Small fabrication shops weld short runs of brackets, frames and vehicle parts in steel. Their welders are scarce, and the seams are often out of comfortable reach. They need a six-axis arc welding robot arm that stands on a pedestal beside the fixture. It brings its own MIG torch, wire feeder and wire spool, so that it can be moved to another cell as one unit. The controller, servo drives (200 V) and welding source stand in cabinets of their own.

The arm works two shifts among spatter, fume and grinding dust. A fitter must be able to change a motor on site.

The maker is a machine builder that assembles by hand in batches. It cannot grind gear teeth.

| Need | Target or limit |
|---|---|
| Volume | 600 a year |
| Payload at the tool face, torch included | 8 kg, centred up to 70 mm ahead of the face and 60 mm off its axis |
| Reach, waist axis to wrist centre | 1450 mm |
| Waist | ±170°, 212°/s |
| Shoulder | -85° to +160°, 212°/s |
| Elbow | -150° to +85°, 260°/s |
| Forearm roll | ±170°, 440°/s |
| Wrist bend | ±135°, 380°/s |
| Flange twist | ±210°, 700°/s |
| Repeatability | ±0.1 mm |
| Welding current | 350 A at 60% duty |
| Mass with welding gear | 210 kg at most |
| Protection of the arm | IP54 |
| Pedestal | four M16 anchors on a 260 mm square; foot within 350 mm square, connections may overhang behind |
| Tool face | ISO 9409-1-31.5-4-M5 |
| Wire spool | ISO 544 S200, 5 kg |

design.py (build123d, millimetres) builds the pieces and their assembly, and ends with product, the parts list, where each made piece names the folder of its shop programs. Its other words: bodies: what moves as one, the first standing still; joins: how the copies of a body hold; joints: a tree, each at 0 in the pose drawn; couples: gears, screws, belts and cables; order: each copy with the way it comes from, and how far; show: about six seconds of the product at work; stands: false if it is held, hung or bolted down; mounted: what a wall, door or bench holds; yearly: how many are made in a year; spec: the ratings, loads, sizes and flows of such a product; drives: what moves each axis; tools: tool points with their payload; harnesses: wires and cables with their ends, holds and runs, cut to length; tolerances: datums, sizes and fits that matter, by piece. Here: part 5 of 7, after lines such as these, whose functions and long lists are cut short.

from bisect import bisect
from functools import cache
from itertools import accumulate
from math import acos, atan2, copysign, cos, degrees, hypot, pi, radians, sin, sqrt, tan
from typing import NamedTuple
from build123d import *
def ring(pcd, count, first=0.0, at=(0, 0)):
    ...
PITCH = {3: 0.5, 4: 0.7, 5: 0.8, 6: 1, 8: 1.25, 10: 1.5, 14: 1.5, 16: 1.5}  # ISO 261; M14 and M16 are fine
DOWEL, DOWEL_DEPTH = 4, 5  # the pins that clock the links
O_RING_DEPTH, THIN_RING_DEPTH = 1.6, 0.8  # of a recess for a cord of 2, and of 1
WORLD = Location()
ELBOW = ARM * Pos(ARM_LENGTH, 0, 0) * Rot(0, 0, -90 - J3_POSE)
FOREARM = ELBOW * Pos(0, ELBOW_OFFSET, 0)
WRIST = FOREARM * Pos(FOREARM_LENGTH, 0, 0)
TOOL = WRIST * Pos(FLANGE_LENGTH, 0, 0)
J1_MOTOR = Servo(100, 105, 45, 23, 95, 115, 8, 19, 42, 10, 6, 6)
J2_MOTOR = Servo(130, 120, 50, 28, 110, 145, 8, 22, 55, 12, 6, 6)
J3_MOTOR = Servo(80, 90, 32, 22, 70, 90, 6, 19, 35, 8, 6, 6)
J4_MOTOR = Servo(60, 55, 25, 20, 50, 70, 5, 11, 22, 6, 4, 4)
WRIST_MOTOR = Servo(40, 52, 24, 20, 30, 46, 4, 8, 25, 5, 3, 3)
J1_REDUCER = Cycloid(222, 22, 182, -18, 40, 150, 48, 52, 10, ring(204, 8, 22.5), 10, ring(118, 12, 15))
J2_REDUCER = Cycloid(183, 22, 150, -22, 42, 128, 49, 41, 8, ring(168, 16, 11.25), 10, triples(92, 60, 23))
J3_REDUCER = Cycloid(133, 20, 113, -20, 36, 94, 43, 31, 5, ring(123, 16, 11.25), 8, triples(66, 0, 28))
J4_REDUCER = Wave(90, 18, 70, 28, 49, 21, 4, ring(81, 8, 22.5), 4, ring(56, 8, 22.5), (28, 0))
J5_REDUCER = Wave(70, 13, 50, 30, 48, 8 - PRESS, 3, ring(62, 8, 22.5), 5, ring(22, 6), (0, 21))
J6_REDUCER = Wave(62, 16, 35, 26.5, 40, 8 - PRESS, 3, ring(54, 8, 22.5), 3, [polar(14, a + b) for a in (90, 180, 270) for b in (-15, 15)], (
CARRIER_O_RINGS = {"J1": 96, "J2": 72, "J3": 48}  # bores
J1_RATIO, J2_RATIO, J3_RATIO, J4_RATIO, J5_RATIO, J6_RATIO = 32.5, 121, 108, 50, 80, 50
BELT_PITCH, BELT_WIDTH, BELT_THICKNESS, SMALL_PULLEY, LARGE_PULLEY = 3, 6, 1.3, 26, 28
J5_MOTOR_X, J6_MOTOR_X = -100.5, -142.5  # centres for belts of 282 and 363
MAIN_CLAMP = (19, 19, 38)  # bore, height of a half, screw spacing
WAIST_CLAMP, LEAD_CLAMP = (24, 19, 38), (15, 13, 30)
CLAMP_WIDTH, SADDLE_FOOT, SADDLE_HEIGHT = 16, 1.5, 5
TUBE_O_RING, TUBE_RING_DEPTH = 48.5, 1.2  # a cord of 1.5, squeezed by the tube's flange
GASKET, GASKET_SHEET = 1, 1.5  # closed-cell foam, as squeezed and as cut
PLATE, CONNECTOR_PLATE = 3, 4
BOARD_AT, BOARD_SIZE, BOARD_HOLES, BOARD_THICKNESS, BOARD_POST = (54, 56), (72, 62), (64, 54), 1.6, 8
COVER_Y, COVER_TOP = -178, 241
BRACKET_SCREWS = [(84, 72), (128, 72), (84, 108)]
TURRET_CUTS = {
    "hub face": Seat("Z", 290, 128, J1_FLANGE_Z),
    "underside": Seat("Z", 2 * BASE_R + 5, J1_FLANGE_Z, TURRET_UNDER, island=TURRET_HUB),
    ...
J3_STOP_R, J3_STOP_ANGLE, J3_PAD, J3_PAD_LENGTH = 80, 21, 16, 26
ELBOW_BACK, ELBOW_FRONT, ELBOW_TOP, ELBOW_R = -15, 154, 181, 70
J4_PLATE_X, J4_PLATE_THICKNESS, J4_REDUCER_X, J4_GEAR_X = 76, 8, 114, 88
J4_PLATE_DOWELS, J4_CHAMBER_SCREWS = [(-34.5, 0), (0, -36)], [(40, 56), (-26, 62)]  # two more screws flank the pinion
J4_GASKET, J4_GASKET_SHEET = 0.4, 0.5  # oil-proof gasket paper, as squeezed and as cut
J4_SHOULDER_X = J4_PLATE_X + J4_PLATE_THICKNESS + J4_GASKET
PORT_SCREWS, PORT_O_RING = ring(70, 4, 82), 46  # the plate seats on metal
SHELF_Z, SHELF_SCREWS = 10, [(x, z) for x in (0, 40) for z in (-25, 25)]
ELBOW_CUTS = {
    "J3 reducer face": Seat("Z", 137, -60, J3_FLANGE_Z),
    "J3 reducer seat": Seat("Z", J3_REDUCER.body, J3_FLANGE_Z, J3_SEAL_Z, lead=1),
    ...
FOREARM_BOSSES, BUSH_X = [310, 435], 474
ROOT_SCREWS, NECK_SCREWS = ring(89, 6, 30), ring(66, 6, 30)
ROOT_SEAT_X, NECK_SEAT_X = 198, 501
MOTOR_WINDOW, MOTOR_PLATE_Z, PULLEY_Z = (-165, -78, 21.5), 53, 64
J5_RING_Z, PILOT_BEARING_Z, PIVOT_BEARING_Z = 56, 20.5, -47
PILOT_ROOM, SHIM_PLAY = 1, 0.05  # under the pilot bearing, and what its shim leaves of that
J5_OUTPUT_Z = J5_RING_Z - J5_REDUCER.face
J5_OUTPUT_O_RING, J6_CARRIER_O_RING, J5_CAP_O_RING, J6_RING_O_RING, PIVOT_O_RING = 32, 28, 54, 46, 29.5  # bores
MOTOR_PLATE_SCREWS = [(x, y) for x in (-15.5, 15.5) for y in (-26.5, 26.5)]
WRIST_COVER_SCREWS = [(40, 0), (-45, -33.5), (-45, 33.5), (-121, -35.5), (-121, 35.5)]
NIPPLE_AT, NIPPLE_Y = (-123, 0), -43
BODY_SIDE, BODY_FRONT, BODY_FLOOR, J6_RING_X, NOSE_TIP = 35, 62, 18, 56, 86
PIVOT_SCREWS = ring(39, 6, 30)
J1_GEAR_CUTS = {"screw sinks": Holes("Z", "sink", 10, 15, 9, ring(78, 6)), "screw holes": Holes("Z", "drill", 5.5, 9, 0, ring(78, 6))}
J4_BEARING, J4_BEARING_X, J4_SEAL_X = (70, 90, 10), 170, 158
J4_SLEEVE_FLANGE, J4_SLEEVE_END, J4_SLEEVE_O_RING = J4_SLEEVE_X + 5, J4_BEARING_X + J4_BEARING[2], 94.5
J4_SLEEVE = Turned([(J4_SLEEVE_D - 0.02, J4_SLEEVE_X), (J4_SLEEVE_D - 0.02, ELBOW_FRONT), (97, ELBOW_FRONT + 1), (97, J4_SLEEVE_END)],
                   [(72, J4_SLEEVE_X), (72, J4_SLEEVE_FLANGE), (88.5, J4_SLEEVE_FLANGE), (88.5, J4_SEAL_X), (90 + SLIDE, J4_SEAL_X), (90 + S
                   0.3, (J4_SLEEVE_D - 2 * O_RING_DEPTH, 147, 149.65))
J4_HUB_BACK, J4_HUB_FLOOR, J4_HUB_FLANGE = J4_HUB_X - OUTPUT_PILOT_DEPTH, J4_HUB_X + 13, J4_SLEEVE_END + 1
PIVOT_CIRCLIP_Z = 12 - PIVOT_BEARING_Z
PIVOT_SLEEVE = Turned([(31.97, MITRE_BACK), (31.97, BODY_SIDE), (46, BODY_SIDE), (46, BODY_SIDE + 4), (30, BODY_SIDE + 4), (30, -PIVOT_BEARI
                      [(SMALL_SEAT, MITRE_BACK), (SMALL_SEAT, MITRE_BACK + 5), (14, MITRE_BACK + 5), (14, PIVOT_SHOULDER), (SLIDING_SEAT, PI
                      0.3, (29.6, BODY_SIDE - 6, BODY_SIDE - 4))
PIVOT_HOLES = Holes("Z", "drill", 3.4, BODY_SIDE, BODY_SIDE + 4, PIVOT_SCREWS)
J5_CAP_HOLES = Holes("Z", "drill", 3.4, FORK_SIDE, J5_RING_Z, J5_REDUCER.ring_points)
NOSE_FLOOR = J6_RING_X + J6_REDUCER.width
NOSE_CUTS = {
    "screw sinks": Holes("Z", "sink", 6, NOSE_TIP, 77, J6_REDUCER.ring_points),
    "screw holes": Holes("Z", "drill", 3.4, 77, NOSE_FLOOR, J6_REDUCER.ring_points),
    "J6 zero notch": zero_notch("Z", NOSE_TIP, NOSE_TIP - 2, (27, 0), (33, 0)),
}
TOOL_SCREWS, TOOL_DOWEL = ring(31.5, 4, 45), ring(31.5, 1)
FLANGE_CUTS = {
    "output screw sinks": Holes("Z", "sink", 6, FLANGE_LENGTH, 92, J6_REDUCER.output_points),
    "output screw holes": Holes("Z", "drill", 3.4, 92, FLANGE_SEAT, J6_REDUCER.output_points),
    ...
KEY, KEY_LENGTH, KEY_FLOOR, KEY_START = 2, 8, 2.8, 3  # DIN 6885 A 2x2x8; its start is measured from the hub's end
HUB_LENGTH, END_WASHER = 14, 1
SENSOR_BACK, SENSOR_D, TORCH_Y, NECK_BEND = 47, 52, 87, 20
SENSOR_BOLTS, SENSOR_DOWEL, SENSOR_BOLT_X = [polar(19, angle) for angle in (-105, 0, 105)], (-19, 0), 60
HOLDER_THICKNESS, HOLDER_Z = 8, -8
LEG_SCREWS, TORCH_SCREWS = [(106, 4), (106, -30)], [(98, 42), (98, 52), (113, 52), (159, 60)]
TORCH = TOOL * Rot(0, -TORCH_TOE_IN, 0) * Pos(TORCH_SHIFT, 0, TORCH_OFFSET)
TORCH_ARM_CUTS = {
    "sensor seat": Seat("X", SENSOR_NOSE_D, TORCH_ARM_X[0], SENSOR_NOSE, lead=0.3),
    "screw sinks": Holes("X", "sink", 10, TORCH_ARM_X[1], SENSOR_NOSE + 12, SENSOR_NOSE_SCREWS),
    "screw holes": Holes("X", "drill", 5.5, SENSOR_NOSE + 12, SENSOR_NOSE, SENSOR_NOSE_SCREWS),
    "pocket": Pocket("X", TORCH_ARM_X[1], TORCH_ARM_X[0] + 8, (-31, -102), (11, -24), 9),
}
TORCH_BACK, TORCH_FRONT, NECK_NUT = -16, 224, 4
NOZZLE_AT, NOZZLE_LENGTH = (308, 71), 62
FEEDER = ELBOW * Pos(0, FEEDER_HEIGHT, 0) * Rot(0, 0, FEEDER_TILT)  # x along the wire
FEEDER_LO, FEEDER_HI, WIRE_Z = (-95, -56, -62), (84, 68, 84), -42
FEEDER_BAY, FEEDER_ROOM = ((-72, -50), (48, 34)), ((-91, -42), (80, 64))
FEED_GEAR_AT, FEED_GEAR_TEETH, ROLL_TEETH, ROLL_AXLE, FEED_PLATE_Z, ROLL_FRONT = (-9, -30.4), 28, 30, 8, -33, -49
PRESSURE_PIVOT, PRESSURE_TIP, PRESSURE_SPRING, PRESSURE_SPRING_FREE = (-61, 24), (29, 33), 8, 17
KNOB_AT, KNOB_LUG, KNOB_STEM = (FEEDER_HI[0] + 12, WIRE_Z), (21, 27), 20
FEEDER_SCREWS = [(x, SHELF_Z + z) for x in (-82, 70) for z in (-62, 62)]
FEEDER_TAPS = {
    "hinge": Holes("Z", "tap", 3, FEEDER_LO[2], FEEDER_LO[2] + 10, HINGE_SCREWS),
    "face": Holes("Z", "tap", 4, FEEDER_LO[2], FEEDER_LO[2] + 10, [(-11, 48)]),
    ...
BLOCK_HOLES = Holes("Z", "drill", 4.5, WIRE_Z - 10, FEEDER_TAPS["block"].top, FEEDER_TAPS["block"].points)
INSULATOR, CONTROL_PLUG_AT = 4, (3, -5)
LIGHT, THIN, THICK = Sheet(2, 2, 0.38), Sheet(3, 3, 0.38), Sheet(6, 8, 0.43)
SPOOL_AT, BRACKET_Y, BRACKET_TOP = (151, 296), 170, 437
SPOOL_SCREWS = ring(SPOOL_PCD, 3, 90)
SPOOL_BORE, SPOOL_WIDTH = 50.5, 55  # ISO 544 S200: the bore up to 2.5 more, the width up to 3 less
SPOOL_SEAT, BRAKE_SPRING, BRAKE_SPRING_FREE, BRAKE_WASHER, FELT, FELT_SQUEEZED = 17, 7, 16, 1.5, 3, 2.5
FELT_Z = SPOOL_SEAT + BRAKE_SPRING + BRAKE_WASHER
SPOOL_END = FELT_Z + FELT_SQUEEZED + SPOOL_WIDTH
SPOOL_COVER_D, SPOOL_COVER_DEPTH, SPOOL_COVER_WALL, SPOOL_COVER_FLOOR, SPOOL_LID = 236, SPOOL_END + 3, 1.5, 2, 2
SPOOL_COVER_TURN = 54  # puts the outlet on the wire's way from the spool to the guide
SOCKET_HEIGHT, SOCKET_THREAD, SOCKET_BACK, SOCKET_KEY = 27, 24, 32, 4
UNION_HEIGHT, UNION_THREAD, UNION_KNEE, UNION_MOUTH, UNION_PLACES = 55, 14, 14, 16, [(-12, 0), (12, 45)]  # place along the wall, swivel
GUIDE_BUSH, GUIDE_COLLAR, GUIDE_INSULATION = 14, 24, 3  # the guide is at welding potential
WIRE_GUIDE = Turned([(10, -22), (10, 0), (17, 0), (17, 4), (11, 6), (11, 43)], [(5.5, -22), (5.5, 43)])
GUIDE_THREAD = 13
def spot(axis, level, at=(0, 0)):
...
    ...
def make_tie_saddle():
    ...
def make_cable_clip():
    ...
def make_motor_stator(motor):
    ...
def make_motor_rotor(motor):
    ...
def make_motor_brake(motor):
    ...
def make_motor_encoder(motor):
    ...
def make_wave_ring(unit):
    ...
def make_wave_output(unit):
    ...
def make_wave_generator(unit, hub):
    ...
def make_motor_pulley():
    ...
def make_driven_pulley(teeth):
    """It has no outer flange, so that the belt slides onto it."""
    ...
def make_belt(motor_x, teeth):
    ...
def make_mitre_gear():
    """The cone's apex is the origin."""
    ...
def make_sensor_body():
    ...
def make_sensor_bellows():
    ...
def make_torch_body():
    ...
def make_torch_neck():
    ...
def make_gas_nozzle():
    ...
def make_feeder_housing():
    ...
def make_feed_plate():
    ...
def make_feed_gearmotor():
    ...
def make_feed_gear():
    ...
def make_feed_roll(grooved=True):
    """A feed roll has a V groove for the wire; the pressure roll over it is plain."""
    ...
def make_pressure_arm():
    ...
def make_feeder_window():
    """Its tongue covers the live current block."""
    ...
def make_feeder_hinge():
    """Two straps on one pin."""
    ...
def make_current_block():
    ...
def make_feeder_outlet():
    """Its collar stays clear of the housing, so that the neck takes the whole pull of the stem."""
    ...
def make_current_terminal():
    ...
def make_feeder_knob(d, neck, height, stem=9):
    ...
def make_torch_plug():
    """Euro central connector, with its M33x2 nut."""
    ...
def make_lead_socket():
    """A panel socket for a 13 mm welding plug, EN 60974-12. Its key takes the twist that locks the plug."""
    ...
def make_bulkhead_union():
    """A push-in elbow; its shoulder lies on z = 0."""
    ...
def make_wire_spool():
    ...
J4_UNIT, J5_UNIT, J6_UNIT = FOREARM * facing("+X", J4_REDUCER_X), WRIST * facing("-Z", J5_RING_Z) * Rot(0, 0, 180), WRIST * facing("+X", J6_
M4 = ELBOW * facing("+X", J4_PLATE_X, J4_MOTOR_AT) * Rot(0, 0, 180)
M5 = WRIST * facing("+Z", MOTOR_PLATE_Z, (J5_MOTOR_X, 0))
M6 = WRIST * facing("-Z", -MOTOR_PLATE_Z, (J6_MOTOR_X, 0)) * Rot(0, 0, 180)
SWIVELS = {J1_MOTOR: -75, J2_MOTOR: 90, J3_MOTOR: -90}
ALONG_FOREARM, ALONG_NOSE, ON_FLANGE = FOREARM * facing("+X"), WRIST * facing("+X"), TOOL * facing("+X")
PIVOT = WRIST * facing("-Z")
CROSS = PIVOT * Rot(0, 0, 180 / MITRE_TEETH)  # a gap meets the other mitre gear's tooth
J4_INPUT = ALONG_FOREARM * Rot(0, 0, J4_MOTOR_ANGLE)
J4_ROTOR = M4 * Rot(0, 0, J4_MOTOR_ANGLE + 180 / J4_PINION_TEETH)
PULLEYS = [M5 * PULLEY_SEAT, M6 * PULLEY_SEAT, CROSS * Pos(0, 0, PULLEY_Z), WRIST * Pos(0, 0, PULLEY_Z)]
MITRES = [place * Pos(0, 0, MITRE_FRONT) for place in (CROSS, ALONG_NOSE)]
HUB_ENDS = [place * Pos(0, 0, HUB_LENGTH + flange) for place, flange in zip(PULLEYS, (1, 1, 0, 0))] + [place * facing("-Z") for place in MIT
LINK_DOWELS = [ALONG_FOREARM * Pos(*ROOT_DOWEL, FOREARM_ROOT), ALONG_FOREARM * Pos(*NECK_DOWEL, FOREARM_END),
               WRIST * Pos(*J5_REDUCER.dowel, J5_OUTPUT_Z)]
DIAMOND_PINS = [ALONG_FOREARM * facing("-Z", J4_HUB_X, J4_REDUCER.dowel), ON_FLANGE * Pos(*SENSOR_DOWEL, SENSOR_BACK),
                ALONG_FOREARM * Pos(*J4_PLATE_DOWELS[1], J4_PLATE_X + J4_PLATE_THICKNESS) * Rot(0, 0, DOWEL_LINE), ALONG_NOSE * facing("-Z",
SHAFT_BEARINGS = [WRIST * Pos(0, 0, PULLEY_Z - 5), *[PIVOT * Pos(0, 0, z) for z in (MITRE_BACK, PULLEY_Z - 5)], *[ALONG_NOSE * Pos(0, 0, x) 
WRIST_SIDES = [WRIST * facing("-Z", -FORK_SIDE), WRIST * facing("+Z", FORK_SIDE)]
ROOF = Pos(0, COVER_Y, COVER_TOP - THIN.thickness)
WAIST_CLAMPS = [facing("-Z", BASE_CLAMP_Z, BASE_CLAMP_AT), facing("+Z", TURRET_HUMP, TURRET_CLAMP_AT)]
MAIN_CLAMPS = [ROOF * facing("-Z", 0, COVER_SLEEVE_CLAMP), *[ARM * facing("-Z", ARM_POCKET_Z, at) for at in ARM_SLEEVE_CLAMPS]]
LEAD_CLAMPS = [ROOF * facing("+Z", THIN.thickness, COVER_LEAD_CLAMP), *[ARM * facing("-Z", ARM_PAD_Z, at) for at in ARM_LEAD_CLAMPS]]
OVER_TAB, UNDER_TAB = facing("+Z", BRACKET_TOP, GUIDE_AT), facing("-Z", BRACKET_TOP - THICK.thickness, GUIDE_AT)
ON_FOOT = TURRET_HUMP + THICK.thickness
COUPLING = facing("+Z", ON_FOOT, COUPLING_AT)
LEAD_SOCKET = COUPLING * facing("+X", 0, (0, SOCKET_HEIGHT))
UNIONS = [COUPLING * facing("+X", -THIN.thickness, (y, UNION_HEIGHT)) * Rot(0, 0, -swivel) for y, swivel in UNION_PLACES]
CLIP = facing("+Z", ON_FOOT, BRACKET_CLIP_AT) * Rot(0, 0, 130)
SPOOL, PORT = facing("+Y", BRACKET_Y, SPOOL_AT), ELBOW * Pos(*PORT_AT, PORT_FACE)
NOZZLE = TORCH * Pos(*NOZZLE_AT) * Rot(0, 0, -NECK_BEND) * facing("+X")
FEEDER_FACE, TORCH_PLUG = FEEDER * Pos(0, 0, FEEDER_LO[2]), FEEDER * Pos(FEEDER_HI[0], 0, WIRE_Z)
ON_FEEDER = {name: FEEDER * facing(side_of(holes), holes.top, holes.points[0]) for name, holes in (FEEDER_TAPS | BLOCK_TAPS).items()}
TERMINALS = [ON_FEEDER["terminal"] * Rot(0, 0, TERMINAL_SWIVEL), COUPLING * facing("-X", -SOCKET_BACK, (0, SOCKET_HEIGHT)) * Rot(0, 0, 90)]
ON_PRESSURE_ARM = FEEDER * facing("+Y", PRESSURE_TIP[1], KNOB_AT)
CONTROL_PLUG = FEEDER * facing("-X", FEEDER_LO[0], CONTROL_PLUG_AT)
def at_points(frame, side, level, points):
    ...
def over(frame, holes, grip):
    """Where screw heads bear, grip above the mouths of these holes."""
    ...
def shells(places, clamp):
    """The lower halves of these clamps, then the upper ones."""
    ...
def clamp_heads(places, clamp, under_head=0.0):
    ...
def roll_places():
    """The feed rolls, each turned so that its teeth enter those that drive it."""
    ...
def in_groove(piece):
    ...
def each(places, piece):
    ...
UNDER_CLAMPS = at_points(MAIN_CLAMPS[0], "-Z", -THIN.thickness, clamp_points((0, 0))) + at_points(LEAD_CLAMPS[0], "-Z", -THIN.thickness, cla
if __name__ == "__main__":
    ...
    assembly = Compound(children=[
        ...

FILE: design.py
        ALONG_FOREARM * in_groove(J4_SLEEVE) * make_o_ring(J4_SLEEVE_O_RING),  # J4 sleeve O-ring-1
        *each(at_points(ALONG_FOREARM, "+Z", J4_SLEEVE_FLANGE, J4_REDUCER.ring_points), make_cap_screw(4, 30)),  # J4 ring screw
        J4_INPUT * Pos(0, 0, J4_GEAR_X) * make_j4_gear(),  # J4 gear-1
        ALONG_FOREARM * Pos(0, 0, J4_PLATE_X) * make_j4_motor_plate(),  # J4 motor plate-1
        *each(over(ELBOW, ELBOW_CUTS["plate screw holes"], 0), make_cap_screw(6, 30)),  # J4 plate screw
        *each(over(ELBOW, ELBOW_CUTS["chamber screw holes"], 0), make_cap_screw(6, 35)),  # J4 chamber screw
        ALONG_FOREARM * Pos(0, 0, J4_SHOULDER_X - (J4_GASKET + J4_GASKET_SHEET) / 2) * make_j4_plate_gasket(),  # J4 plate gasket-1
        FOREARM * Pos(0, 0, PLUG_WEB_Z) * make_plug_bracket(),  # Plug bracket-1
        *each(at_points(FOREARM, "-X", J4_PLATE_X - LIGHT.thickness, PLUG_BRACKET_SCREWS), make_cap_screw(4, 8)),  # Plug bracket screw
        M4 * Pos(0, 0, THIN_RING_DEPTH / 2) * make_o_ring(J4_MOTOR.pilot + 0.5, 1),  # J4 motor O-ring-1
        M4 * make_motor_stator(J4_MOTOR),  # J4 motor stator-1
        J4_ROTOR * make_motor_rotor(J4_MOTOR),  # J4 motor rotor-1
        M4 * make_motor_brake(J4_MOTOR),  # J4 motor brake-1
        M4 * make_motor_encoder(J4_MOTOR),  # J4 motor encoder-1
        *each(at_points(M4, "-Z", -J4_MOTOR.flange, ring(J4_MOTOR.pcd, 4, 45)), make_cap_screw(5, 12)),  # J4 motor screw
        J4_ROTOR * make_j4_pinion(),  # J4 pinion-1
        M4 * Pos(0, 0, J4_MOTOR.shaft_length + 1) * rod(16, 0, 1.5, 4.3),  # J4 pinion washer-1
        M4 * Pos(0, 0, J4_MOTOR.shaft_length + 2.5) * make_cap_screw(4, 10),  # J4 pinion screw-1
        ALONG_FOREARM * Pos(*J4_PLATE_DOWELS[0], J4_PLATE_X) * rod(DOWEL, 0, 16),  # Plate dowel-1
        *each(DIAMOND_PINS, make_diamond_pin()),  # Diamond pin
        ALONG_FOREARM * facing("-Z", J4_PLATE_X + J4_PLATE_THICKNESS) * make_lip_seal(20, 32, 7),  # Tube lip seal-1
        ALONG_FOREARM * Pos(0, 0, J4_SEAL_X) * make_lip_seal(*J4_BEARING),  # J4 lip seal-1
        ALONG_FOREARM * Pos(0, 0, J4_BEARING_X) * make_bearing_ring(*J4_BEARING, False, 1),  # J4 bearing inner-1
        ALONG_FOREARM * Pos(0, 0, J4_BEARING_X) * make_bearing_ring(*J4_BEARING, True, 1),  # J4 bearing outer-1
        ALONG_FOREARM * make_j4_hub(),  # J4 hub-1
        *each(at_points(ALONG_FOREARM, "+Z", J4_HUB_FLOOR, J4_REDUCER.output_points), make_cap_screw(4, 20)),  # J4 hub screw
        ALONG_FOREARM * make_j4_cable_tube(),  # J4 cable tube-1
        FOREARM * make_forearm(),  # Forearm-1
        *each(at_points(FOREARM, "+X", ROOT_SEAT_X, ROOT_SCREWS), make_cap_screw(5, 16)),  # Forearm screw
        *each([place * Pos(0, 0, -DOWEL_DEPTH) for place in LINK_DOWELS], rod(DOWEL, 0, 2 * DOWEL_DEPTH)),  # Link dowel
        ALONG_FOREARM * Pos(0, 0, BUSH_X) * rod(39.5, 0, 12, 12),  # Cable bush-1
        # wrist
        WRIST * make_wrist_fork(),  # Wrist fork-1
        *each(at_points(FOREARM, "-X", NECK_SEAT_X, NECK_SCREWS), make_cap_screw(5, 20)),  # Fork screw
        WRIST * facing("-Y", NIPPLE_Y, NIPPLE_AT) * joined(hexagon(8, 0, 4), spun([(0, -5), (5, -5), (5, 10), (7, 12), (5, 15), (0, 15)])),  # Breather-1
        WRIST * make_wrist_body(),  # Wrist body-1
        J5_UNIT * make_wave_ring(J5_REDUCER),  # J5 circular spline-1
        J5_UNIT * make_wave_output(J5_REDUCER),  # J5 flexspline-1
        J5_UNIT * make_wave_generator(J5_REDUCER, 0),  # J5 wave generator-1
        WRIST * make_j5_input_cap(),  # J5 input cap-1
        WRIST * make_j5_input_shaft(),  # J5 input shaft-1
        WRIST * Pos(0, 0, PILOT_BEARING_Z) * make_bearing_ring(5, 11, 5, False),  # Pilot bearing inner-1
        WRIST * Pos(0, 0, PILOT_BEARING_Z) * make_bearing_ring(5, 11, 5, True),  # Pilot bearing outer-1
        WRIST * Pos(0, 0, PILOT_BEARING_Z - PILOT_ROOM) * rod(10.8, 0, PILOT_ROOM - SHIM_PLAY, 8.8),  # Pilot shim-1
        WRIST * Pos(0, 0, J5_RING_Z + THIN_RING_DEPTH / 2) * make_o_ring(J5_CAP_O_RING, 1),  # J5 cap O-ring-1
        WRIST * Pos(0, 0, J5_OUTPUT_Z - O_RING_DEPTH / 2) * make_o_ring(J5_OUTPUT_O_RING),  # J5 output O-ring-1
        *each(over(WRIST, J5_CAP_HOLES, 0), rod(7, 0, 0.5, 3.2)),  # J5 ring washer
        *each(over(WRIST, J5_CAP_HOLES, 0.5), make_cap_screw(3, 25)),  # J5 ring screw
        *each(at_points(WRIST, "-Z", BODY_FLOOR, J5_REDUCER.output_points), make_cap_screw(5, 16)),  # J5 output screw
        PIVOT * make_pivot_sleeve(),  # Pivot sleeve-1
        PIVOT * in_groove(PIVOT_SLEEVE) * make_o_ring(PIVOT_O_RING, 1.5),  # Pivot O-ring-1
        *each(at_points(PIVOT, "+Z", PIVOT_HOLES.floor, PIVOT_SCREWS), make_cap_screw(3, 10)),  # Pivot screw
        PIVOT * Pos(0, 0, -PIVOT_BEARING_Z) * make_bearing_ring(25, 47, 12, False),  # Pivot bearing inner-1
        PIVOT * Pos(0, 0, -PIVOT_BEARING_Z) * make_bearing_ring(25, 47, 12, True),  # Pivot bearing outer-1
        PIVOT * Pos(0, 0, PIVOT_CIRCLIP_Z) * make_circlip(),  # Pivot circlip-1
        CROSS * make_cross_shaft(),  # Cross shaft-1
        *each(SHAFT_BEARINGS, make_bearing_ring(8, 16, 5, False)),  # Shaft bearing inner
        *each(SHAFT_BEARINGS, make_bearing_ring(8, 16, 5, True)),  # Shaft bearing outer
        *each([CROSS, ALONG_NOSE], make_mitre_gear()),  # Mitre gear
        ALONG_NOSE * make_j6_bearing_carrier(),  # J6 bearing carrier-1
        ALONG_NOSE * Pos(0, 0, J6_RING_X - 6 - O_RING_DEPTH / 2) * make_o_ring(J6_CARRIER_O_RING),  # J6 carrier O-ring-1
        *each([ALONG_NOSE * Pos(0, 0, x) for x in (J6_RING_X - THIN_RING_DEPTH / 2, NOSE_FLOOR + THIN_RING_DEPTH / 2)], make_o_ring(J6_RING_O_RING, 1)),  # J6 O-ring
        ALONG_NOSE * make_j6_input_shaft(),  # J6 input shaft-1
        J6_UNIT * make_wave_ring(J6_REDUCER),  # J6 circular spline-1
        J6_UNIT * make_wave_output(J6_REDUCER),  # J6 flexspline-1
        J6_UNIT * make_wave_generator(J6_REDUCER, 0),  # J6 wave generator-1
        ALONG_NOSE * make_nose_cap(),  # Nose cap-1
        *each(over(ALONG_NOSE, NOSE_CUTS["screw holes"], 0), make_cap_screw(3, 35)),  # Nose screw
        ALONG_NOSE * Pos(0, 0, NOSE_TIP - 7) * make_lip_seal(J6_REDUCER.output, 45, 7),  # J6 lip seal-1
        ALONG_NOSE * make_tool_flange(),  # Tool flange-1
        *each(over(ALONG_NOSE, FLANGE_CUTS["output screw holes"], 0), make_cap_screw(3, 16)),  # Flange screw
        *each([M5, M6], make_motor_stator(WRIST_MOTOR)),  # Wrist motor stator
        *each([M5, M6], make_motor_rotor(WRIST_MOTOR)),  # Wrist motor rotor
        *each([M5, M6], make_motor_brake(WRIST_MOTOR)),  # Wrist motor brake
        *each([M5, M6], make_motor_encoder(WRIST_MOTOR)),  # Wrist motor encoder
        *each([M5, M6], make_wrist_motor_plate()),  # Wrist motor plate
        *each([p for m in (M5, M6) for p in at_points(m, "+Z", PLATE, ring(WRIST_MOTOR.pcd, 4, 45))], make_button_screw(4, 8)),  # Wrist motor screw
        *each([p for m in (M5, M6) for p in at_points(m, "+Z", PLATE, MOTOR_PLATE_SCREWS)], make_cap_screw(3, 8)),  # Tension screw
        *each(PULLEYS[:2], make_motor_pulley()),  # Small pulley
        PULLEYS[2] * make_driven_pulley(SMALL_PULLEY),  # Cross pulley-1
        PULLEYS[3] * make_driven_pulley(LARGE_PULLEY),  # Large pulley-1
        *each(PULLEYS[2:] + MITRES, make_shaft_key()),  # Shaft key
        *each(HUB_ENDS, rod(11, 0, END_WASHER, 3.2)),  # Hub washer
        *each([place * Pos(0, 0, END_WASHER) for place in HUB_ENDS], make_button_screw(3, 8)),  # Hub screw
        WRIST * Pos(0, 0, PULLEY_Z + 10.5) * make_belt(J5_MOTOR_X, LARGE_PULLEY),  # J5 belt-1
        WRIST * Pos(0, 0, -PULLEY_Z - 10.5) * make_belt(J6_MOTOR_X, SMALL_PULLEY),  # J6 belt-1
        *each(WRIST_SIDES, make_wrist_gasket()),  # Wrist gasket
        *each([side * Pos(0, 0, GASKET) for side in WRIST_SIDES], make_wrist_cover()),  # Wrist cover
        *each([p for side in WRIST_SIDES for p in at_points(side, "+Z", GASKET + 5, WRIST_COVER_SCREWS)], make_cap_screw(3, 12)),  # Wrist cover screw
        # cable ways
        ROOF * make_harness_cover(),  # Harness cover-1
        *each(over(WORLD, TURRET_CUTS["cover threads"], THIN.thickness), make_cap_screw(6, 12)),  # Harness cover screw
        facing("-Y", COVER_Y - COVER_HALF, COVER_STUD) * make_button_screw(6, 10),  # Skirt screw-1
        facing("+Y", COVER_Y - COVER_HALF + THIN.thickness, COVER_STUD) * make_nut(6, 10, 5.2),  # Skirt nut-1
        *each(shells(WAIST_CLAMPS, WAIST_CLAMP), make_clamp_half(WAIST_CLAMP)),  # Waist clamp
        *each(clamp_heads(WAIST_CLAMPS, WAIST_CLAMP), make_cap_screw(5, 45)),  # Waist clamp screw
        *each(shells(MAIN_CLAMPS, MAIN_CLAMP), make_clamp_half(MAIN_CLAMP)),  # Harness clamp
        *each(clamp_heads(MAIN_CLAMPS, MAIN_CLAMP), make_cap_screw(5, 45)),  # Harness clamp screw
        *each(shells(LEAD_CLAMPS, LEAD_CLAMP), make_clamp_half(LEAD_CLAMP)),  # Lead clamp
        *each([clamp * Pos(0, 0, 2 * LEAD_CLAMP[1]) for clamp in LEAD_CLAMPS], make_tie_saddle()),  # Tie saddle
        *each(clamp_heads(LEAD_CLAMPS, LEAD_CLAMP, SADDLE_FOOT), make_cap_screw(5, 35)),  # Lead clamp screw
        *each(UNDER_CLAMPS, make_nut(5, 8, 2.5)),  # Clamp nut
        CLIP * make_cable_clip(),  # Cable clip-1
        CLIP * Pos(0, 0, 2) * make_cap_screw(5, 8),  # Clip screw-1
        COUPLING * make_socket_bracket(),  # Socket bracket-1
        LEAD_SOCKET * make_lead_socket(),  # Lead socket-1
        LEAD_SOCKET * facing("-Z", -THIN.thickness) * make_nut(SOCKET_THREAD, 30, 7),  # Socket nut-1
        *each(UNIONS, make_bulkhead_union()),  # Bulkhead union
        *each([union * Pos(0, 0, THIN.thickness) for union in UNIONS], make_nut(UNION_THREAD, 17, 4)),  # Union nut
        *each(at_points(WORLD, "+Z", ON_FOOT + 3, BRACKET_TAPS[:2]), make_cap_screw(5, 8)),  # Lead socket screw
        # spool
        facing("-Y", BRACKET_Y) * make_spool_bracket(),  # Spool bracket-1
        *each(at_points(WORLD, "+Z", ON_FOOT, BRACKET_SCREWS), make_button_screw(8, 20)),  # Bracket screw
        OVER_TAB * joined(rod(GUIDE_COLLAR, 0, GUIDE_INSULATION, 10.1), rod(GUIDE_BUSH, 0.2 - THICK.thickness, 0, 10.1)),  # Guide bush-1
        OVER_TAB * Pos(0, 0, GUIDE_INSULATION) * make_wire_guide(),  # Wire guide-1
        UNDER_TAB * rod(GUIDE_COLLAR, 0, GUIDE_INSULATION, 10.1),  # Guide insulator-1
        UNDER_TAB * Pos(0, 0, GUIDE_INSULATION) * rod(20, 0, 2, 10.5),  # Guide washer-1
        UNDER_TAB * Pos(0, 0, GUIDE_INSULATION + 2) * make_nut(10, 16, 5),  # Guide nut-1
        SPOOL * Rot(0, 0, SPOOL_COVER_TURN) * make_spool_cover(),  # Spool cover-1
        SPOOL * make_spool_axle(),  # Spool axle-1
        *each(at_points(SPOOL, "-Z", -THICK.thickness, SPOOL_SCREWS), make_button_screw(8, 16)),  # Axle screw
        SPOOL * Pos(0, 0, SPOOL_SEAT) * rod(62, 0, BRAKE_SPRING, 51),  # Spool spring-1
        SPOOL * Pos(0, 0, SPOOL_SEAT + BRAKE_SPRING) * rod(72, 0, BRAKE_WASHER, SPOOL_BORE),  # Spool thrust washer-1
        SPOOL * Pos(0, 0, FELT_Z) * rod(72, 0, FELT, SPOOL_BORE),  # Spool drag washer-1
        SPOOL * Pos(0, 0, FELT_Z + FELT_SQUEEZED) * make_wire_spool(),  # Wire spool-1
        SPOOL * Pos(0, 0, SPOOL_END) * rod(64, 0, 3, 8.4),  # Spool washer-1
        SPOOL * Pos(0, 0, SPOOL_COVER_DEPTH) * make_spool_lid(),  # Spool lid-1
        SPOOL * Pos(0, 0, SPOOL_COVER_DEPTH + SPOOL_LID) * rod(30, 0, 2, 8.4),  # Lid washer-1
        SPOOL * Pos(0, 0, SPOOL_COVER_DEPTH + SPOOL_LID + 2) * make_button_screw(8, 16),  # Lid screw-1

        # feeder
        ELBOW * facing("+Y", ELBOW_TOP, (0, SHELF_Z)) * make_feeder_shelf(),  # Feeder shelf-1
        *each(over(ELBOW, ELBOW_CUTS["shelf threads"], THIN.thickness), make_cap_screw(6, 14)),  # Shelf screw
        *each(at_points(FEEDER, "-Y", FEEDER_LO[1], [(0, z) for _, z in FEEDER_SCREWS[:2]]), make_feeder_insulator()),  # Feeder insulator
        *each(at_points(FEEDER, "-Y", FEEDER_LO[1] - INSULATOR - THIN.thickness, FEEDER_SCREWS), make_cap_screw(6, 16)),  # Feeder screw
        FEEDER * make_feeder_housing(),  # Feeder housing-1
        FEEDER * make_feed_gearmotor(),  # Feed gearmotor-1
        FEEDER * slab("Z", -20, 25, (-88, -42), (-58, -10), 4),  # Gas valve-1
        FEEDER * slab("Z", FEEDER_HI[2] - 3, FEEDER_HI[2], *FEEDER_ROOM, 3),  # Feeder back-1
        FEEDER * make_feed_plate(),  # Feed plate-1
        FEEDER * Pos(*FEED_GEAR_AT) * make_feed_gear(),  # Feed gear-1
        *each(roll_places()[::2], make_feed_roll()),  # Feed roll
        *each(roll_places()[1::2], make_feed_roll(grooved=False)),  # Pressure roll
        FEEDER * make_pressure_arm(),  # Pressure arm-1
        FEEDER_FACE * make_feeder_window(),  # Feeder window-1
        FEEDER_FACE * make_feeder_hinge(),  # Feeder hinge-1
        *each(over(FEEDER, FEEDER_TAPS["hinge"], 3), make_button_screw(3, 10)),  # Hinge screw
        ON_FEEDER["face"] * make_button_screw(4, 8),  # Feeder face screw-1
        ON_FEEDER["latch"] * make_feeder_knob(25, 3, 10),  # Feeder latch-1
        ON_PRESSURE_ARM * rod(11.2, 0, PRESSURE_SPRING, 8.8),  # Pressure spring-1
        ON_PRESSURE_ARM * Pos(0, 0, PRESSURE_SPRING) * make_feeder_knob(22, 1, 15, KNOB_STEM),  # Pressure knob-1
        FEEDER * make_current_block(),  # Current block-1
        *each(over(FEEDER, BLOCK_HOLES, 0), make_cap_screw(4, 30)),  # Block screw
        ON_FEEDER["lock"] * make_set_screw(6, 8),  # Block set screw-1
        *each(TERMINALS, make_current_terminal()),  # Current terminal
        ON_FEEDER["inlet"] * spun([(3, -22), (14, -22), (14, 0), (18, 0), (18, 14), (12, 19), (3, 19)]),  # Feeder inlet-1
        TORCH_PLUG * facing("+X") * make_feeder_outlet(),  # Feeder outlet-1
        CONTROL_PLUG * spun([(0, 12), (33, 12), (33, 2), (40, 2), (40, 22), (50, 23), (50, 34), (42, 38), (32, 70), (18, 84), (16, 102), (0, 102)]),  # Control plug-1
        TORCH_PLUG * make_torch_plug(),  # Torch plug-1
        # torch
        ON_FLANGE * make_sensor_adapter(),  # Sensor adapter-1
        ON_FLANGE * Pos(*TOOL_DOWEL[0], -5) * rod(5, 0, 10),  # Tool dowel-1
        *each(at_points(ON_FLANGE, "+Z", 5, TOOL_SCREWS), make_cap_screw(5, 12)),  # Adapter screw
        TOOL * make_sensor_body(),  # Collision sensor-1
        ON_FLANGE * rod(SENSOR_D, 51, 70, SENSOR_D - 3),  # Sensor sleeve-1
        ON_FLANGE * make_sensor_bellows(),  # Sensor bellows-1
        *each(at_points(ON_FLANGE, "+Z", SENSOR_BOLT_X, SENSOR_BOLTS), make_cap_screw(5, 20)),  # Sensor screw
        TOOL * make_torch_arm(),  # Torch arm-1
        *each(over(TOOL, TORCH_ARM_CUTS["screw holes"], 0), make_cap_screw(5, 20)),  # Torch arm screw
        TORCH * Pos(0, 0, HOLDER_Z - HOLDER_THICKNESS) * make_torch_holder(),  # Torch holder-1
        *each(at_points(TORCH, "-Z", HOLDER_Z - HOLDER_THICKNESS, LEG_SCREWS + TORCH_SCREWS), make_button_screw(5, 16)),  # Holder screw
        TORCH * make_torch_body(),  # Torch body-1
        TORCH * facing("+X", TORCH_FRONT, (TORCH_Y, 0)) * rod(22, 0, NECK_NUT, 5),  # Neck nut-1
        TORCH * make_torch_neck(),  # Torch neck-1
        NOZZLE * make_gas_nozzle(),  # Gas nozzle-1
        NOZZLE * spun([(1.3, 0), (6, 0), (6, NOZZLE_LENGTH - 5), (3, NOZZLE_LENGTH), (1.3, NOZZLE_LENGTH)]),  # Contact tip-1
    ])

# ---------------------------------------------------------------- parts list
YELLOW, GREY, BLACK = "#d49a36 paint", "#5d6770 paint", "#1b1c20 paint"
# The irons are EN-GJL-250 and EN-GJS-500-7. A356 is used in temper T6; the foundry's heat treatment is no step of its own
IRON, DUCTILE, A356, ALUMINIUM = "cast iron", "ductile iron", "aluminium A356", "aluminium 6061-T6"
STEEL, C45, NBR, FKM = "mild steel S235", "steel C45", "rubber NBR", "rubber FKM"
# The gears' bar is sold hardened and tempered to 30 HRC, and their teeth are finish-hobbed last, on the ground bores, so no quench moves them.
# The flanks bear 480 MPa at most, of 720. Plasma nitriding at 500 C follows, which keeps their size; it is no step of its own
GEAR_STEEL = "alloy steel 42CrMo4"
SPONGE = "foam"  # closed-cell EPDM
PIECES, COPIES, BODIES = {}, {}, {"base": []}


def listed(name, bodies, entry):
    """Enters a piece, and the body that each of its copies moves with."""
    bodies = [bodies] if isinstance(bodies, str) else bodies
    PIECES[name], COPIES[name] = entry, [f"{name}-{k + 1}" for k in range(len(bodies))]
    for copy, body in zip(COPIES[name], bodies):
        BODIES.setdefault(body, []).append(copy)


def made(name, bodies, material, finish, **more):
    listed(name, bodies, {"folder": name.lower().replace(" ", "_"), "material": material, "finish": finish, **more})


def bought(name, bodies, article, finish=None, grams=None, material=None, **more):
    listed(name, bodies, {key: value for key, value in dict(bought=article, finish=finish, grams=grams, material=material, **more).items() if value})


def tapped(d, top, floor, points=((0, 0),), axis="Z", male=False, pitch=None):
    return [{"male": male, "d": d, "pitch": pitch or PITCH[d], "from": spot(axis, top, at), "to": spot(axis, floor, at)} for at in points]


made("Base", "base", IRON, YELLOW)
made("Bottom cover", "base", STEEL, "zinc steel")
made("Glide sheet", "base", "PET", "white plastic")
made("Stop block", "base", C45, YELLOW)
made("Connector box", "base", A356, YELLOW)
made("Bottom gasket", "base", SPONGE, "black rubber")
made("Battery gasket", ["base"] * 2, SPONGE, "black rubber")
made("Connector gasket", ["base"] * 2, SPONGE, "black rubber")
made("Connector plate", "base", STEEL, YELLOW)
made("Encoder board", "base", "FR4", "green plastic")
made("Battery cover", "base", STEEL, "zinc steel")
made("J1 cable tube", "base", C45, "steel")
made("Turret", "turret", DUCTILE, YELLOW)
made("J1 centre gear", "J1 input", GEAR_STEEL, "steel")
made("J1 pinion", "J1 rotor", GEAR_STEEL, "steel")
made("Harness cover", "turret", STEEL, YELLOW)
made("Spool bracket", "turret", STEEL, BLACK)
made("Socket bracket", "turret", STEEL, BLACK)
made("Wire guide", "turret", "stainless steel 303", "stainless steel", threads=tapped(10, WIRE_GUIDE.outside[0][1], WIRE_GUIDE.outside[0][1] + GUIDE_THREAD, male=True))
made("Spool axle", "turret", ALUMINIUM, "aluminium")
made("Spool cover", "turret", "PETG", "#bdb9b2 plastic")
made("Spool lid", "turret", "PET", "#bdb9b2 plastic")
made("Lower arm", "lower arm", DUCTILE, YELLOW)
made("Elbow housing", "elbow", A356, YELLOW)
made("Stop buffer", ["elbow"] * 2, C45, "blackened steel")
made("Rear cover", "elbow", A356, YELLOW)
made("Rear gasket", "elbow", SPONGE, "black rubber")
made("Port plate", "elbow", STEEL, GREY)
made("J4 motor plate", "elbow", STEEL, "blackened steel")
made("J4 plate gasket", "elbow", "card", "card")
made("Plug bracket", "elbow", STEEL, "zinc steel")
made("J4 bearing sleeve", "elbow", C45, "blackened steel")
made("J4 gear", "J4 input", GEAR_STEEL, "steel")
made("J4 pinion", "J4 rotor", GEAR_STEEL, "steel")
made("Feeder shelf", "elbow", STEEL, GREY)
made("Feeder insulator", ["elbow"] * 2, "phenolic laminate", "#8a6a4c plastic")
made("J4 hub", "forearm", C45, "blackened steel")
made("J4 cable tube", "forearm", "alloy steel 42CrMo4", "steel")
made("Forearm", "forearm", A356, YELLOW)
made("Wrist fork", "forearm", A356, YELLOW)
made("Wrist cover", ["forearm"] * 2, A356, YELLOW)
made("Wrist gasket", ["forearm"] * 2, SPONGE, "black rubber")
made("Wrist motor plate", ["forearm"] * 2, STEEL, "zinc steel")
made("J5 input cap", "forearm", ALUMINIUM, "aluminium")
made("J5 input shaft", "J5 input", C45, "steel")
made("Wrist body", "wrist", A356, YELLOW)
made("Pivot sleeve", "wrist", C45, "blackened steel")
made("J6 bearing carrier", "wrist", ALUMINIUM, "aluminium")
made("Nose cap", "wrist", ALUMINIUM, YELLOW)
made("Cross shaft", "cross shaft", C45, "steel")
made("J6 input shaft", "J6 input", C45, "steel")
made("Tool flange", "flange", C45, "blackened steel")
made("Sensor adapter", "flange", "stainless steel 303", "stainless steel")
made("Torch arm", "flange", ALUMINIUM, BLACK)
made("Torch holder", "flange", ALUMINIUM, "#d5d8da paint")

# Cap screws are of class 12.9, button heads 10.9. All but the earth screws are set with medium threadlocker, which also seals through holes.
PAINTED_OVER = ("J2 carrier screw", "J3 carrier screw", "J2 case screw", "J3 case screw", "Box screw", "Forearm screw", "Fork screw", "Wrist cover screw",
                "Stop screw", "Elbow plug screw")
PLATED = ("Box plug screw", "Battery screw", "Connector screw", "Skirt screw", "Axle screw", "Port screw", "Holder screw", "Box earth screw")
for name, body, count, article in [
    ("Bottom cover screw", "base", 8, "ISO7380 M4x8"), ("Stop screw", "base", 4, "ISO7380 M8x20"), ("Box plug screw", "base", 1, "ISO7380 M8x10"),
    ("Box screw", "base", 4, "ISO4762 M6x80"), ("Connector screw", "base", 8, "ISO4762 M4x8"), ("Earth screw", "base", 1, "ISO4762 M5x12"),
    ("Board screw", "base", 4, "ISO4762 M3x6"), ("Battery screw", "base", 2, "ISO4762 M4x12"), ("J1 carrier screw", "base", 12, "ISO4762 M10x35"),
    ("Tube screw", "base", 4, "ISO4762 M4x10"), ("J1 case screw", "turret", 8, "ISO4762 M10x40"), ("Centre gear screw", "J1 input", 6, "ISO4762 M5x14"),
    ("J1 pinion screw", "J1 rotor", 1, "ISO4762 M6x14"), ("J1 motor screw", "turret", 4, "ISO4762 M8x20"), ("J2 case screw", "turret", 16, "ISO4762 M8x35"),
    ("J2 motor screw", "turret", 4, "ISO4762 M8x25"), ("Harness cover screw", "turret", 2, "ISO4762 M6x12"), ("Skirt screw", "turret", 1, "ISO7380 M6x10"),
    ("Skirt nut", "turret", 1, "ISO4032 M6"), ("Clip screw", "turret", 1, "ISO4762 M5x8"), ("Lead socket screw", "turret", 2, "ISO4762 M5x8"),
    ("Bracket screw", "turret", 3, "ISO7380 M8x20"), ("Guide nut", "turret", 1, "ISO4035 M10"), ("Axle screw", "turret", 3, "ISO7380 M8x16"),
    ("Lid screw", "turret", 1, "ISO7380 M8x16"), ("J2 carrier screw", "lower arm", 9, "ISO4762 M10x35"), ("J3 carrier screw", "lower arm", 9, "ISO4762 M8x35"),
    ("J3 case screw", "elbow", 16, "ISO4762 M5x30"), ("J3 motor screw", "elbow", 4, "ISO4762 M6x20"), ("Rear cover screw", "elbow", 4, "ISO4762 M4x25"),
    ("Port screw", "elbow", 4, "ISO7380 M4x10"), ("J4 ring screw", "elbow", 8, "ISO4762 M4x30"), ("J4 plate screw", "elbow", 4, "ISO4762 M6x30"),
    ("J4 motor screw", "elbow", 4, "ISO4762 M5x12"), ("Shelf screw", "elbow", 4, "ISO4762 M6x14"), ("Feeder screw", "elbow", 4, "ISO4762 M6x16"),
    ("J4 pinion screw", "J4 rotor", 1, "ISO4762 M4x10"), ("J4 hub screw", "forearm", 8, "ISO4762 M4x20"), ("Forearm screw", "forearm", 6, "ISO4762 M5x16"),
    ("Fork screw", "forearm", 6, "ISO4762 M5x20"), ("J5 ring screw", "forearm", 8, "ISO4762 M3x25"), ("Wrist motor screw", "forearm", 8, "ISO7380 M4x8"),
    ("Tension screw", "forearm", 8, "ISO4762 M3x8"), ("Wrist cover screw", "forearm", 10, "ISO4762 M3x12"), ("J5 output screw", "wrist", 6, "ISO4762 M5x16"),
    ("Pivot screw", "wrist", 6, "ISO4762 M3x10"), ("Nose screw", "wrist", 8, "ISO4762 M3x35"), ("Flange screw", "flange", 6, "ISO4762 M3x16"),
    ("Adapter screw", "flange", 4, "ISO4762 M5x12"), ("Tool dowel", "flange", 1, "ISO2338 5x10"), ("Sensor screw", "flange", 3, "ISO4762 M5x20"),
    ("Holder screw", "flange", 6, "ISO7380 M5x16"), ("Hinge screw", "elbow", 4, "ISO7380 M3x10"), ("Earth nut", "base", 1, "ISO4032 M5"),
    ("Clamp nut", "turret", 4, "ISO4035 M5"), ("J5 ring washer", "forearm", 8, "ISO7089 M3"), ("Guide washer", "turret", 1, "ISO7089 M10"),
    ("Main buffer screw", "turret", 1, "ISO4762 M10x25"), ("Plate dowel", "elbow", 1, "ISO2338 4x16"), ("Box top screw", "base", 2, "ISO4762 M6x8"),
    ("Feeder face screw", "elbow", 1, "ISO7380 M4x8"), ("Box earth screw", "base", 2, "ISO4762 M5x8"),
    ("J4 chamber screw", "elbow", 2, "ISO4762 M6x35"), ("Plug bracket screw", "elbow", 2, "ISO4762 M4x8"), ("Elbow plug screw", "elbow", 1, "ISO7380 M6x8"),
    ("Block screw", "elbow", 2, "ISO4762 M4x30"), ("Block set screw", "elbow", 1, "ISO4026 M6x8"), ("Torch arm screw", "flange", 3, "ISO4762 M5x20"),
]:
    bought(name, [body] * count, article, YELLOW if name in PAINTED_OVER else "zinc steel" if name in PLATED else None)

for name, on, rotors, motor, rating, grams in [
    ("J1", ["turret"], ["J1 rotor"], J1_MOTOR, "1.5 kW, 4.8 Nm", 6200), ("J2", ["turret"], ["J2 rotor"], J2_MOTOR, "2 kW, 6.4 Nm", 9800),
    ("J3", ["elbow"], ["J3 rotor"], J3_MOTOR, "1 kW, 3.2 Nm", 3600), ("J4", ["elbow"], ["J4 rotor"], J4_MOTOR, "200 W, 0.64 Nm", 1250),
    ("Wrist", ["forearm"] * 2, ["J5 rotor", "J6 rotor"], WRIST_MOTOR, "100 W, 0.32 Nm", 600),
]:
    article = f"AC servo motor 200 V {rating}, {motor.frame} frame, with shaft seal, 24 V brake and 17-bit absolute encoder"
    bought(f"{name} motor stator", on, article, BLACK, 0.55 * grams, threads=motor == WRIST_MOTOR and tapped(4, 0, -motor.flange, ring(motor.pcd, 4, 45)))
    bought(f"{name} motor rotor", rotors, article, "steel", 0.22 * grams, threads=tapped(motor.end_screw, motor.shaft_length, motor.shaft_length - 14))
    bought(f"{name} motor brake", on, article, BLACK, 0.19 * grams)
    bought(f"{name} motor encoder", on, article, BLACK, 0.04 * grams)
    if motor in SWIVELS:
        bought(f"{name} power socket", on, article, "nickel", 45)
        bought(f"{name} signal socket", on, article, "nickel", 25)

for name, unit, article, case, carrier, driver, grams in [
    ("J1", J1_REDUCER, f"hollow cycloidal reducer RV-50C class, {J1_RATIO}:1, 490 Nm", "turret", "base", "J1 input", 14600),
    ("J2", J2_REDUCER, f"cycloidal reducer RV-60N class, {J2_RATIO}:1, 600 Nm", "turret", "lower arm", "J2 rotor", 8900),
    ("J3", J3_REDUCER, f"cycloidal reducer RV-25N class, {J3_RATIO}:1, 245 Nm", "elbow", "lower arm", "J3 rotor", 4200),
]:
    article += ", with angular contact main bearings and output seal"
    bought(f"{name} reducer case", case, article, "steel" if unit == J1_REDUCER else YELLOW, 0.38 * grams)
    bought(f"{name} reducer carrier", carrier, article, "steel", 0.58 * grams, threads=tapped(unit.carrier_screw, unit.face, unit.face - 18, unit.carrier_points))
    bought(f"{name} reducer input", driver, article, "steel", 0.04 * grams, threads=unit == J1_REDUCER and tapped(5, 0, -5, J1_GEAR_CUTS["screw holes"].points))
    bought(f"{name} O-ring", case, f"ORING {unit.body - 3.2:g}x2")

# Forearm, wrist and payload tilt J4 with 96 Nm at rest, and with 298 Nm when J2 and J3 reach their top speeds together in 0.4 s.
# The reducer's crossed roller takes about 160 Nm of that, and the ball bearing ahead of it the rest, with 3 kN.
for name, unit, article, fixed, output, grams in [
    ("J4", J4_REDUCER, f"hollow strain wave reducer SHG-20 class, {J4_RATIO}:1, 33 Nm, peak 73, tilting moment 187 Nm, static 770", "elbow", "forearm", (520, 330, 150)),
    ("J5", J5_REDUCER, f"flat strain wave reducer CSD-20 class, {J5_RATIO}:1, 24 Nm, peak 51", "forearm", "wrist", (220, 330, 100)),
    ("J6", J6_REDUCER, f"flat strain wave reducer CSD-17 class, {J6_RATIO}:1, 11 Nm, peak 23", "wrist", "flange", (240, 150, 70)),
]:
    article += ", with sealed crossed roller bearing"
    bought(f"{name} circular spline", fixed, article, "steel", grams[0])
    bought(f"{name} flexspline", output, article, "steel", grams[1], threads=tapped(unit.output_screw, unit.face, unit.face - 9, unit.output_points))
    bought(f"{name} wave generator", f"{name} input", article, "steel", grams[2])

# The ball bearings have a rubber seal on each side.
bought("Gear bearing inner", "J1 input", "ball bearing 6811, 55x72x9", "steel", 38)
bought("Gear bearing outer", "turret", "ball bearing 6811, 55x72x9", "steel", 45)
bought("J4 bearing inner", "forearm", "ball bearing 6814 C2, 70x90x10, 12 kN", "steel", 62)
bought("J4 bearing outer", "elbow", "ball bearing 6814 C2, 70x90x10, 12 kN", "steel", 76)
bought("Pilot shim", "wrist", f"bearing shim 8.8x10.8x{PILOT_ROOM - SHIM_PLAY}, from a set in steps of 0.05", "steel", 0.2, "steel")
bought("Pilot bearing inner", "J5 input", "BEARING 685")
bought("Pilot bearing outer", "wrist", "BEARING 685")
bought("Pivot bearing inner", "wrist", "BEARING 6005")
bought("Pivot bearing outer", "forearm", "BEARING 6005")
bought("Pivot circlip", "wrist", "circlip DIN 471 25x1.2", "blackened steel", 1.9, "spring steel", flexible=True)
bought("Shaft bearing inner", ["J5 input", "cross shaft", "cross shaft", "J6 input", "J6 input"], "BEARING 688")
bought("Shaft bearing outer", ["forearm"] + ["wrist"] * 4, "BEARING 688")
for name, body, size, grams in [("J1", "turret", "48x62x8", 14), ("J2", "turret", "40x55x8", 13), ("J3", "elbow", "30x42x7", 8), ("J4", "elbow", "70x90x10", 32),
                                ("Tube", "elbow", "20x32x7", 6), ("J6", "wrist", "35x45x7", 8)]:
    bought(f"{name} lip seal", body, f"radial shaft seal DIN 3760 {size}", "black rubber", grams, FKM if name in ("J2", "J3") else NBR)  # these two run at motor speed
for name, body, bore in zip(("Carrier O-ring", "J2 carrier O-ring", "J3 carrier O-ring"), ("base", "lower arm", "lower arm"), CARRIER_O_RINGS.values()):
    bought(name, body, f"ORING {bore}x2")
bought("Tube O-ring", "base", f"ORING {TUBE_O_RING}x1.5")
for name, bodies, bore, cord in [
    ("J1 motor", "turret", J1_MOTOR.pilot + 0.5, 1), ("J4 motor", "elbow", J4_MOTOR.pilot + 0.5, 1), ("J4 sleeve", "elbow", J4_SLEEVE_O_RING, 2), ("Port", "elbow", PORT_O_RING, 2),
    ("J5 cap", "forearm", J5_CAP_O_RING, 1), ("J5 output", "wrist", J5_OUTPUT_O_RING, 2), ("Pivot", "wrist", PIVOT_O_RING, 1.5),
    ("J6 carrier", "wrist", J6_CARRIER_O_RING, 2), ("J6", ["wrist"] * 2, J6_RING_O_RING, 1),
]:
    bought(f"{name} O-ring", bodies, f"ORING {bore}x{cord}")
GREASED = ["turret"] * 4 + ["elbow"] * 2 + ["lower arm"] * 2 + ["elbow"] * 2 + ["wrist"] * 2
bought("Sealing washer", GREASED + ["J2 rotor", "J3 rotor"], "sealing washer DIN 7603 A 6x10x1", "copper", 0.4, "copper")
bought("Frame earth screw", ["base", "lower arm"], "ISO4762 M5x8", "zinc steel")
bought("J1 pinion washer", "J1 rotor", "shaft end washer 6.4x24x2", "blackened steel", 7, "steel")
bought("J4 pinion washer", "J4 rotor", "shaft end washer 4.3x16x1.5", "blackened steel", 2, "steel")
bought("Mitre gear", ["cross shaft", "J6 input"], "hardened mitre gear, module 1, 20 teeth, bore 8 with keyway", "steel", 16, "steel")
for name, bodies, teeth, form, grams in [("Small pulley", ["J5 rotor", "J6 rotor"], SMALL_PULLEY, "two flanges", 14), ("Cross pulley", "cross shaft", SMALL_PULLEY, "one flange", 11),
                                         ("Large pulley", "J5 input", LARGE_PULLEY, "one flange", 13)]:
    bought(name, bodies, f"timing pulley HTD 3M, {teeth} teeth, bore 8 with keyway, {form}", "aluminium", grams, ALUMINIUM)
HUB_BODIES = ["J5 rotor", "J6 rotor", "cross shaft", "J5 input", "cross shaft", "J6 input"]
bought("Shaft key", HUB_BODIES[2:], f"parallel key DIN 6885 A {KEY}x{KEY}x{KEY_LENGTH}", "steel", 0.25, "steel")
bought("Hub washer", HUB_BODIES, "shaft end washer 3.2x11x1", "blackened steel", 0.7, "steel")
bought("Hub screw", HUB_BODIES, "ISO7380 M3x8")
bought("Link dowel", ["forearm"] * 2 + ["wrist"], "ISO2338 4x10")
bought("Diamond pin", ["forearm", "flange", "elbow", "flange"], "hardened diamond locating pin 4, press-fit shank 4x5", "steel", 0.8, "steel")
bought("J5 belt", "forearm", "toothed belt HTD 282-3M-6", "black rubber", 4, "rubber CR")
bought("J6 belt", "forearm", "toothed belt HTD 363-3M-6", "black rubber", 5, "rubber CR")
bought("Main buffer", "turret", "stop buffer 24x18, spigoted steel core with urethane jacket", "black plastic", 29, "steel")
bought("Buffer screw", ["elbow"] * 2, "ISO4762 M10x25")
bought("Stop pad", ["lower arm"] * 2, f"urethane pad {J3_PAD_LENGTH}x{J3_PAD}x{J3_PAD}, 60 Shore D", "black plastic", 8, "TPU")
bought("Grease plug", GREASED, "ISO7380 M6x8", YELLOW)
bought("Drain plug", "base", "screw plug M14x1.5 with captive seal", "zinc steel", 16, "steel", threads=tapped(14, 0, -9, male=True))
bought("Input gear screw", ["J2 rotor", "J3 rotor"], "ISO4762 M6x50")
bought("Breather", "forearm", "breather nipple M5", "brass", 4, "brass C360", threads=tapped(5, 0, -5, male=True))

for name, clamp, bodies, screw in [("Waist clamp", WAIST_CLAMP, ["base", "turret"], "M5x45"), ("Harness clamp", MAIN_CLAMP, ["turret"] + ["lower arm"] * 2, "M5x45"),
                                   ("Lead clamp", LEAD_CLAMP, ["turret"] + ["lower arm"] * 2, "M5x35")]:
    bought(name, bodies * 2, f"cable clamp shell, bore {clamp[0]}", "black plastic", clamp[1] / 2, "PA6")
    bought(name + " screw", [body for body in bodies for _ in range(2)], "ISO4762 " + screw, "zinc steel")
bought("Tie saddle", ["turret"] + ["lower arm"] * 2, "cable tie saddle, two holes at 30", "black plastic", 1.4, "PA6")
bought("Cable clip", "turret", "P-clip DIN 3016, 12", "zinc steel", 6, "steel")
bought("Conduit fitting", "elbow", "split conduit fitting M32x1.5 with face seal", "#b4bcc2 plastic", 16, "PA6", threads=tapped(32, 0, -10, male=True, pitch=1.5))
bought("Fitting nut", "elbow", "lock nut M32x1.5", "nickel", 12, "brass C360", threads=tapped(32, 0, 5, pitch=1.5))
bought("Cable gland", "elbow", "cable gland M16x1.5, for 5 to 10", "black plastic", 8, "PA6", threads=tapped(16, 0, -8, male=True))
bought("Grommet", "elbow", "slit grommet 18x9.5", "black rubber", 3, NBR)
bought("Cable bush", "forearm", "slit cable bush 38x12", "black rubber", 15, NBR)
bought("Waist bush", "turret", "slit sealing cable bush 50x23", "black rubber", 20, NBR)
bought("Tube liner", "base", "flanged plain bush 38x42x22", "white plastic", 9, "acetal (POM)")
CONNECTOR = "heavy-duty bulkhead connector size 10B with flange gasket and two levers, 42 crimp pins and leading PE contact, 250 V 10 A"
bought("Connector lever", ["base"] * 4, CONNECTOR, "zinc steel", 18)
bought("Connector housing", ["base"] * 2, CONNECTOR, "#4d5560 paint", 110)
bought("Connector insert", ["base"] * 2, CONNECTOR, "grey plastic", 60)
bought("Board post", ["base"] * 4, "hexagon spacer M3x8, male-female", "brass", 2, "brass C360", threads=tapped(3, 0, -CONNECTOR_PLATE, male=True) + tapped(3, BOARD_POST, 2))
bought("Battery holder", "base", "panel battery holder for two AA lithium cells 3.6 V, with leads", "black plastic", 18, "ABS")
bought("Backup cell", ["base"] * 2, "CELL AA")
bought("Lead socket", "turret", "insulated panel socket EN 60974-12, 13 mm, 400 A", "black plastic", 85,
       threads=tapped(SOCKET_THREAD, -THIN.thickness, -20, male=True, pitch=1.5) + tapped(8, -SOCKET_BACK, 13 - SOCKET_BACK))
bought("Socket nut", "turret", "lock nut M24x1.5", "black plastic", 4, "PA6-GF30", threads=tapped(SOCKET_THREAD, 0, 7, pitch=1.5))
bought("Bulkhead union", ["turret"] * 2, "push-in bulkhead elbow union for 6 mm hose, M14x1", "nickel", 22, threads=tapped(UNION_THREAD, 0, 13, male=True, pitch=1))
bought("Union nut", ["turret"] * 2, "lock nut M14x1", "nickel", 3, "brass C360", threads=tapped(UNION_THREAD, 0, 4, pitch=1))
bought("Wire spool", "spool", "plastic spool ISO 544 S200 of 1.0 mm welding wire, 5 kg", "copper", 5300)
bought("Spool drag washer", "turret", f"felt washer {SPOOL_BORE}x72x{FELT}", "grey felt", 2, "felt")
bought("Spool spring", "turret", f"multi-turn wave spring 51x62, free length {BRAKE_SPRING_FREE}, 4 N/mm", "stainless steel", 14, "stainless spring steel 301")
bought("Spool thrust washer", "turret", f"thrust washer {SPOOL_BORE}x72x{BRAKE_WASHER}", "zinc steel", 24, "steel")
bought("Guide bush", "turret", "insulating shoulder bush for M10, 14x6, collar 24x3", "black plastic", 2, "PA6-GF30")
bought("Guide insulator", "turret", "insulating washer for M10, 24x3", "black plastic", 1.5, "PA6-GF30")
bought("Spool washer", "turret", "washer 8.4x64x3", "zinc steel", 74, "steel")
bought("Lid washer", "turret", "washer 8.4x30x2", "zinc steel", 10, "steel")
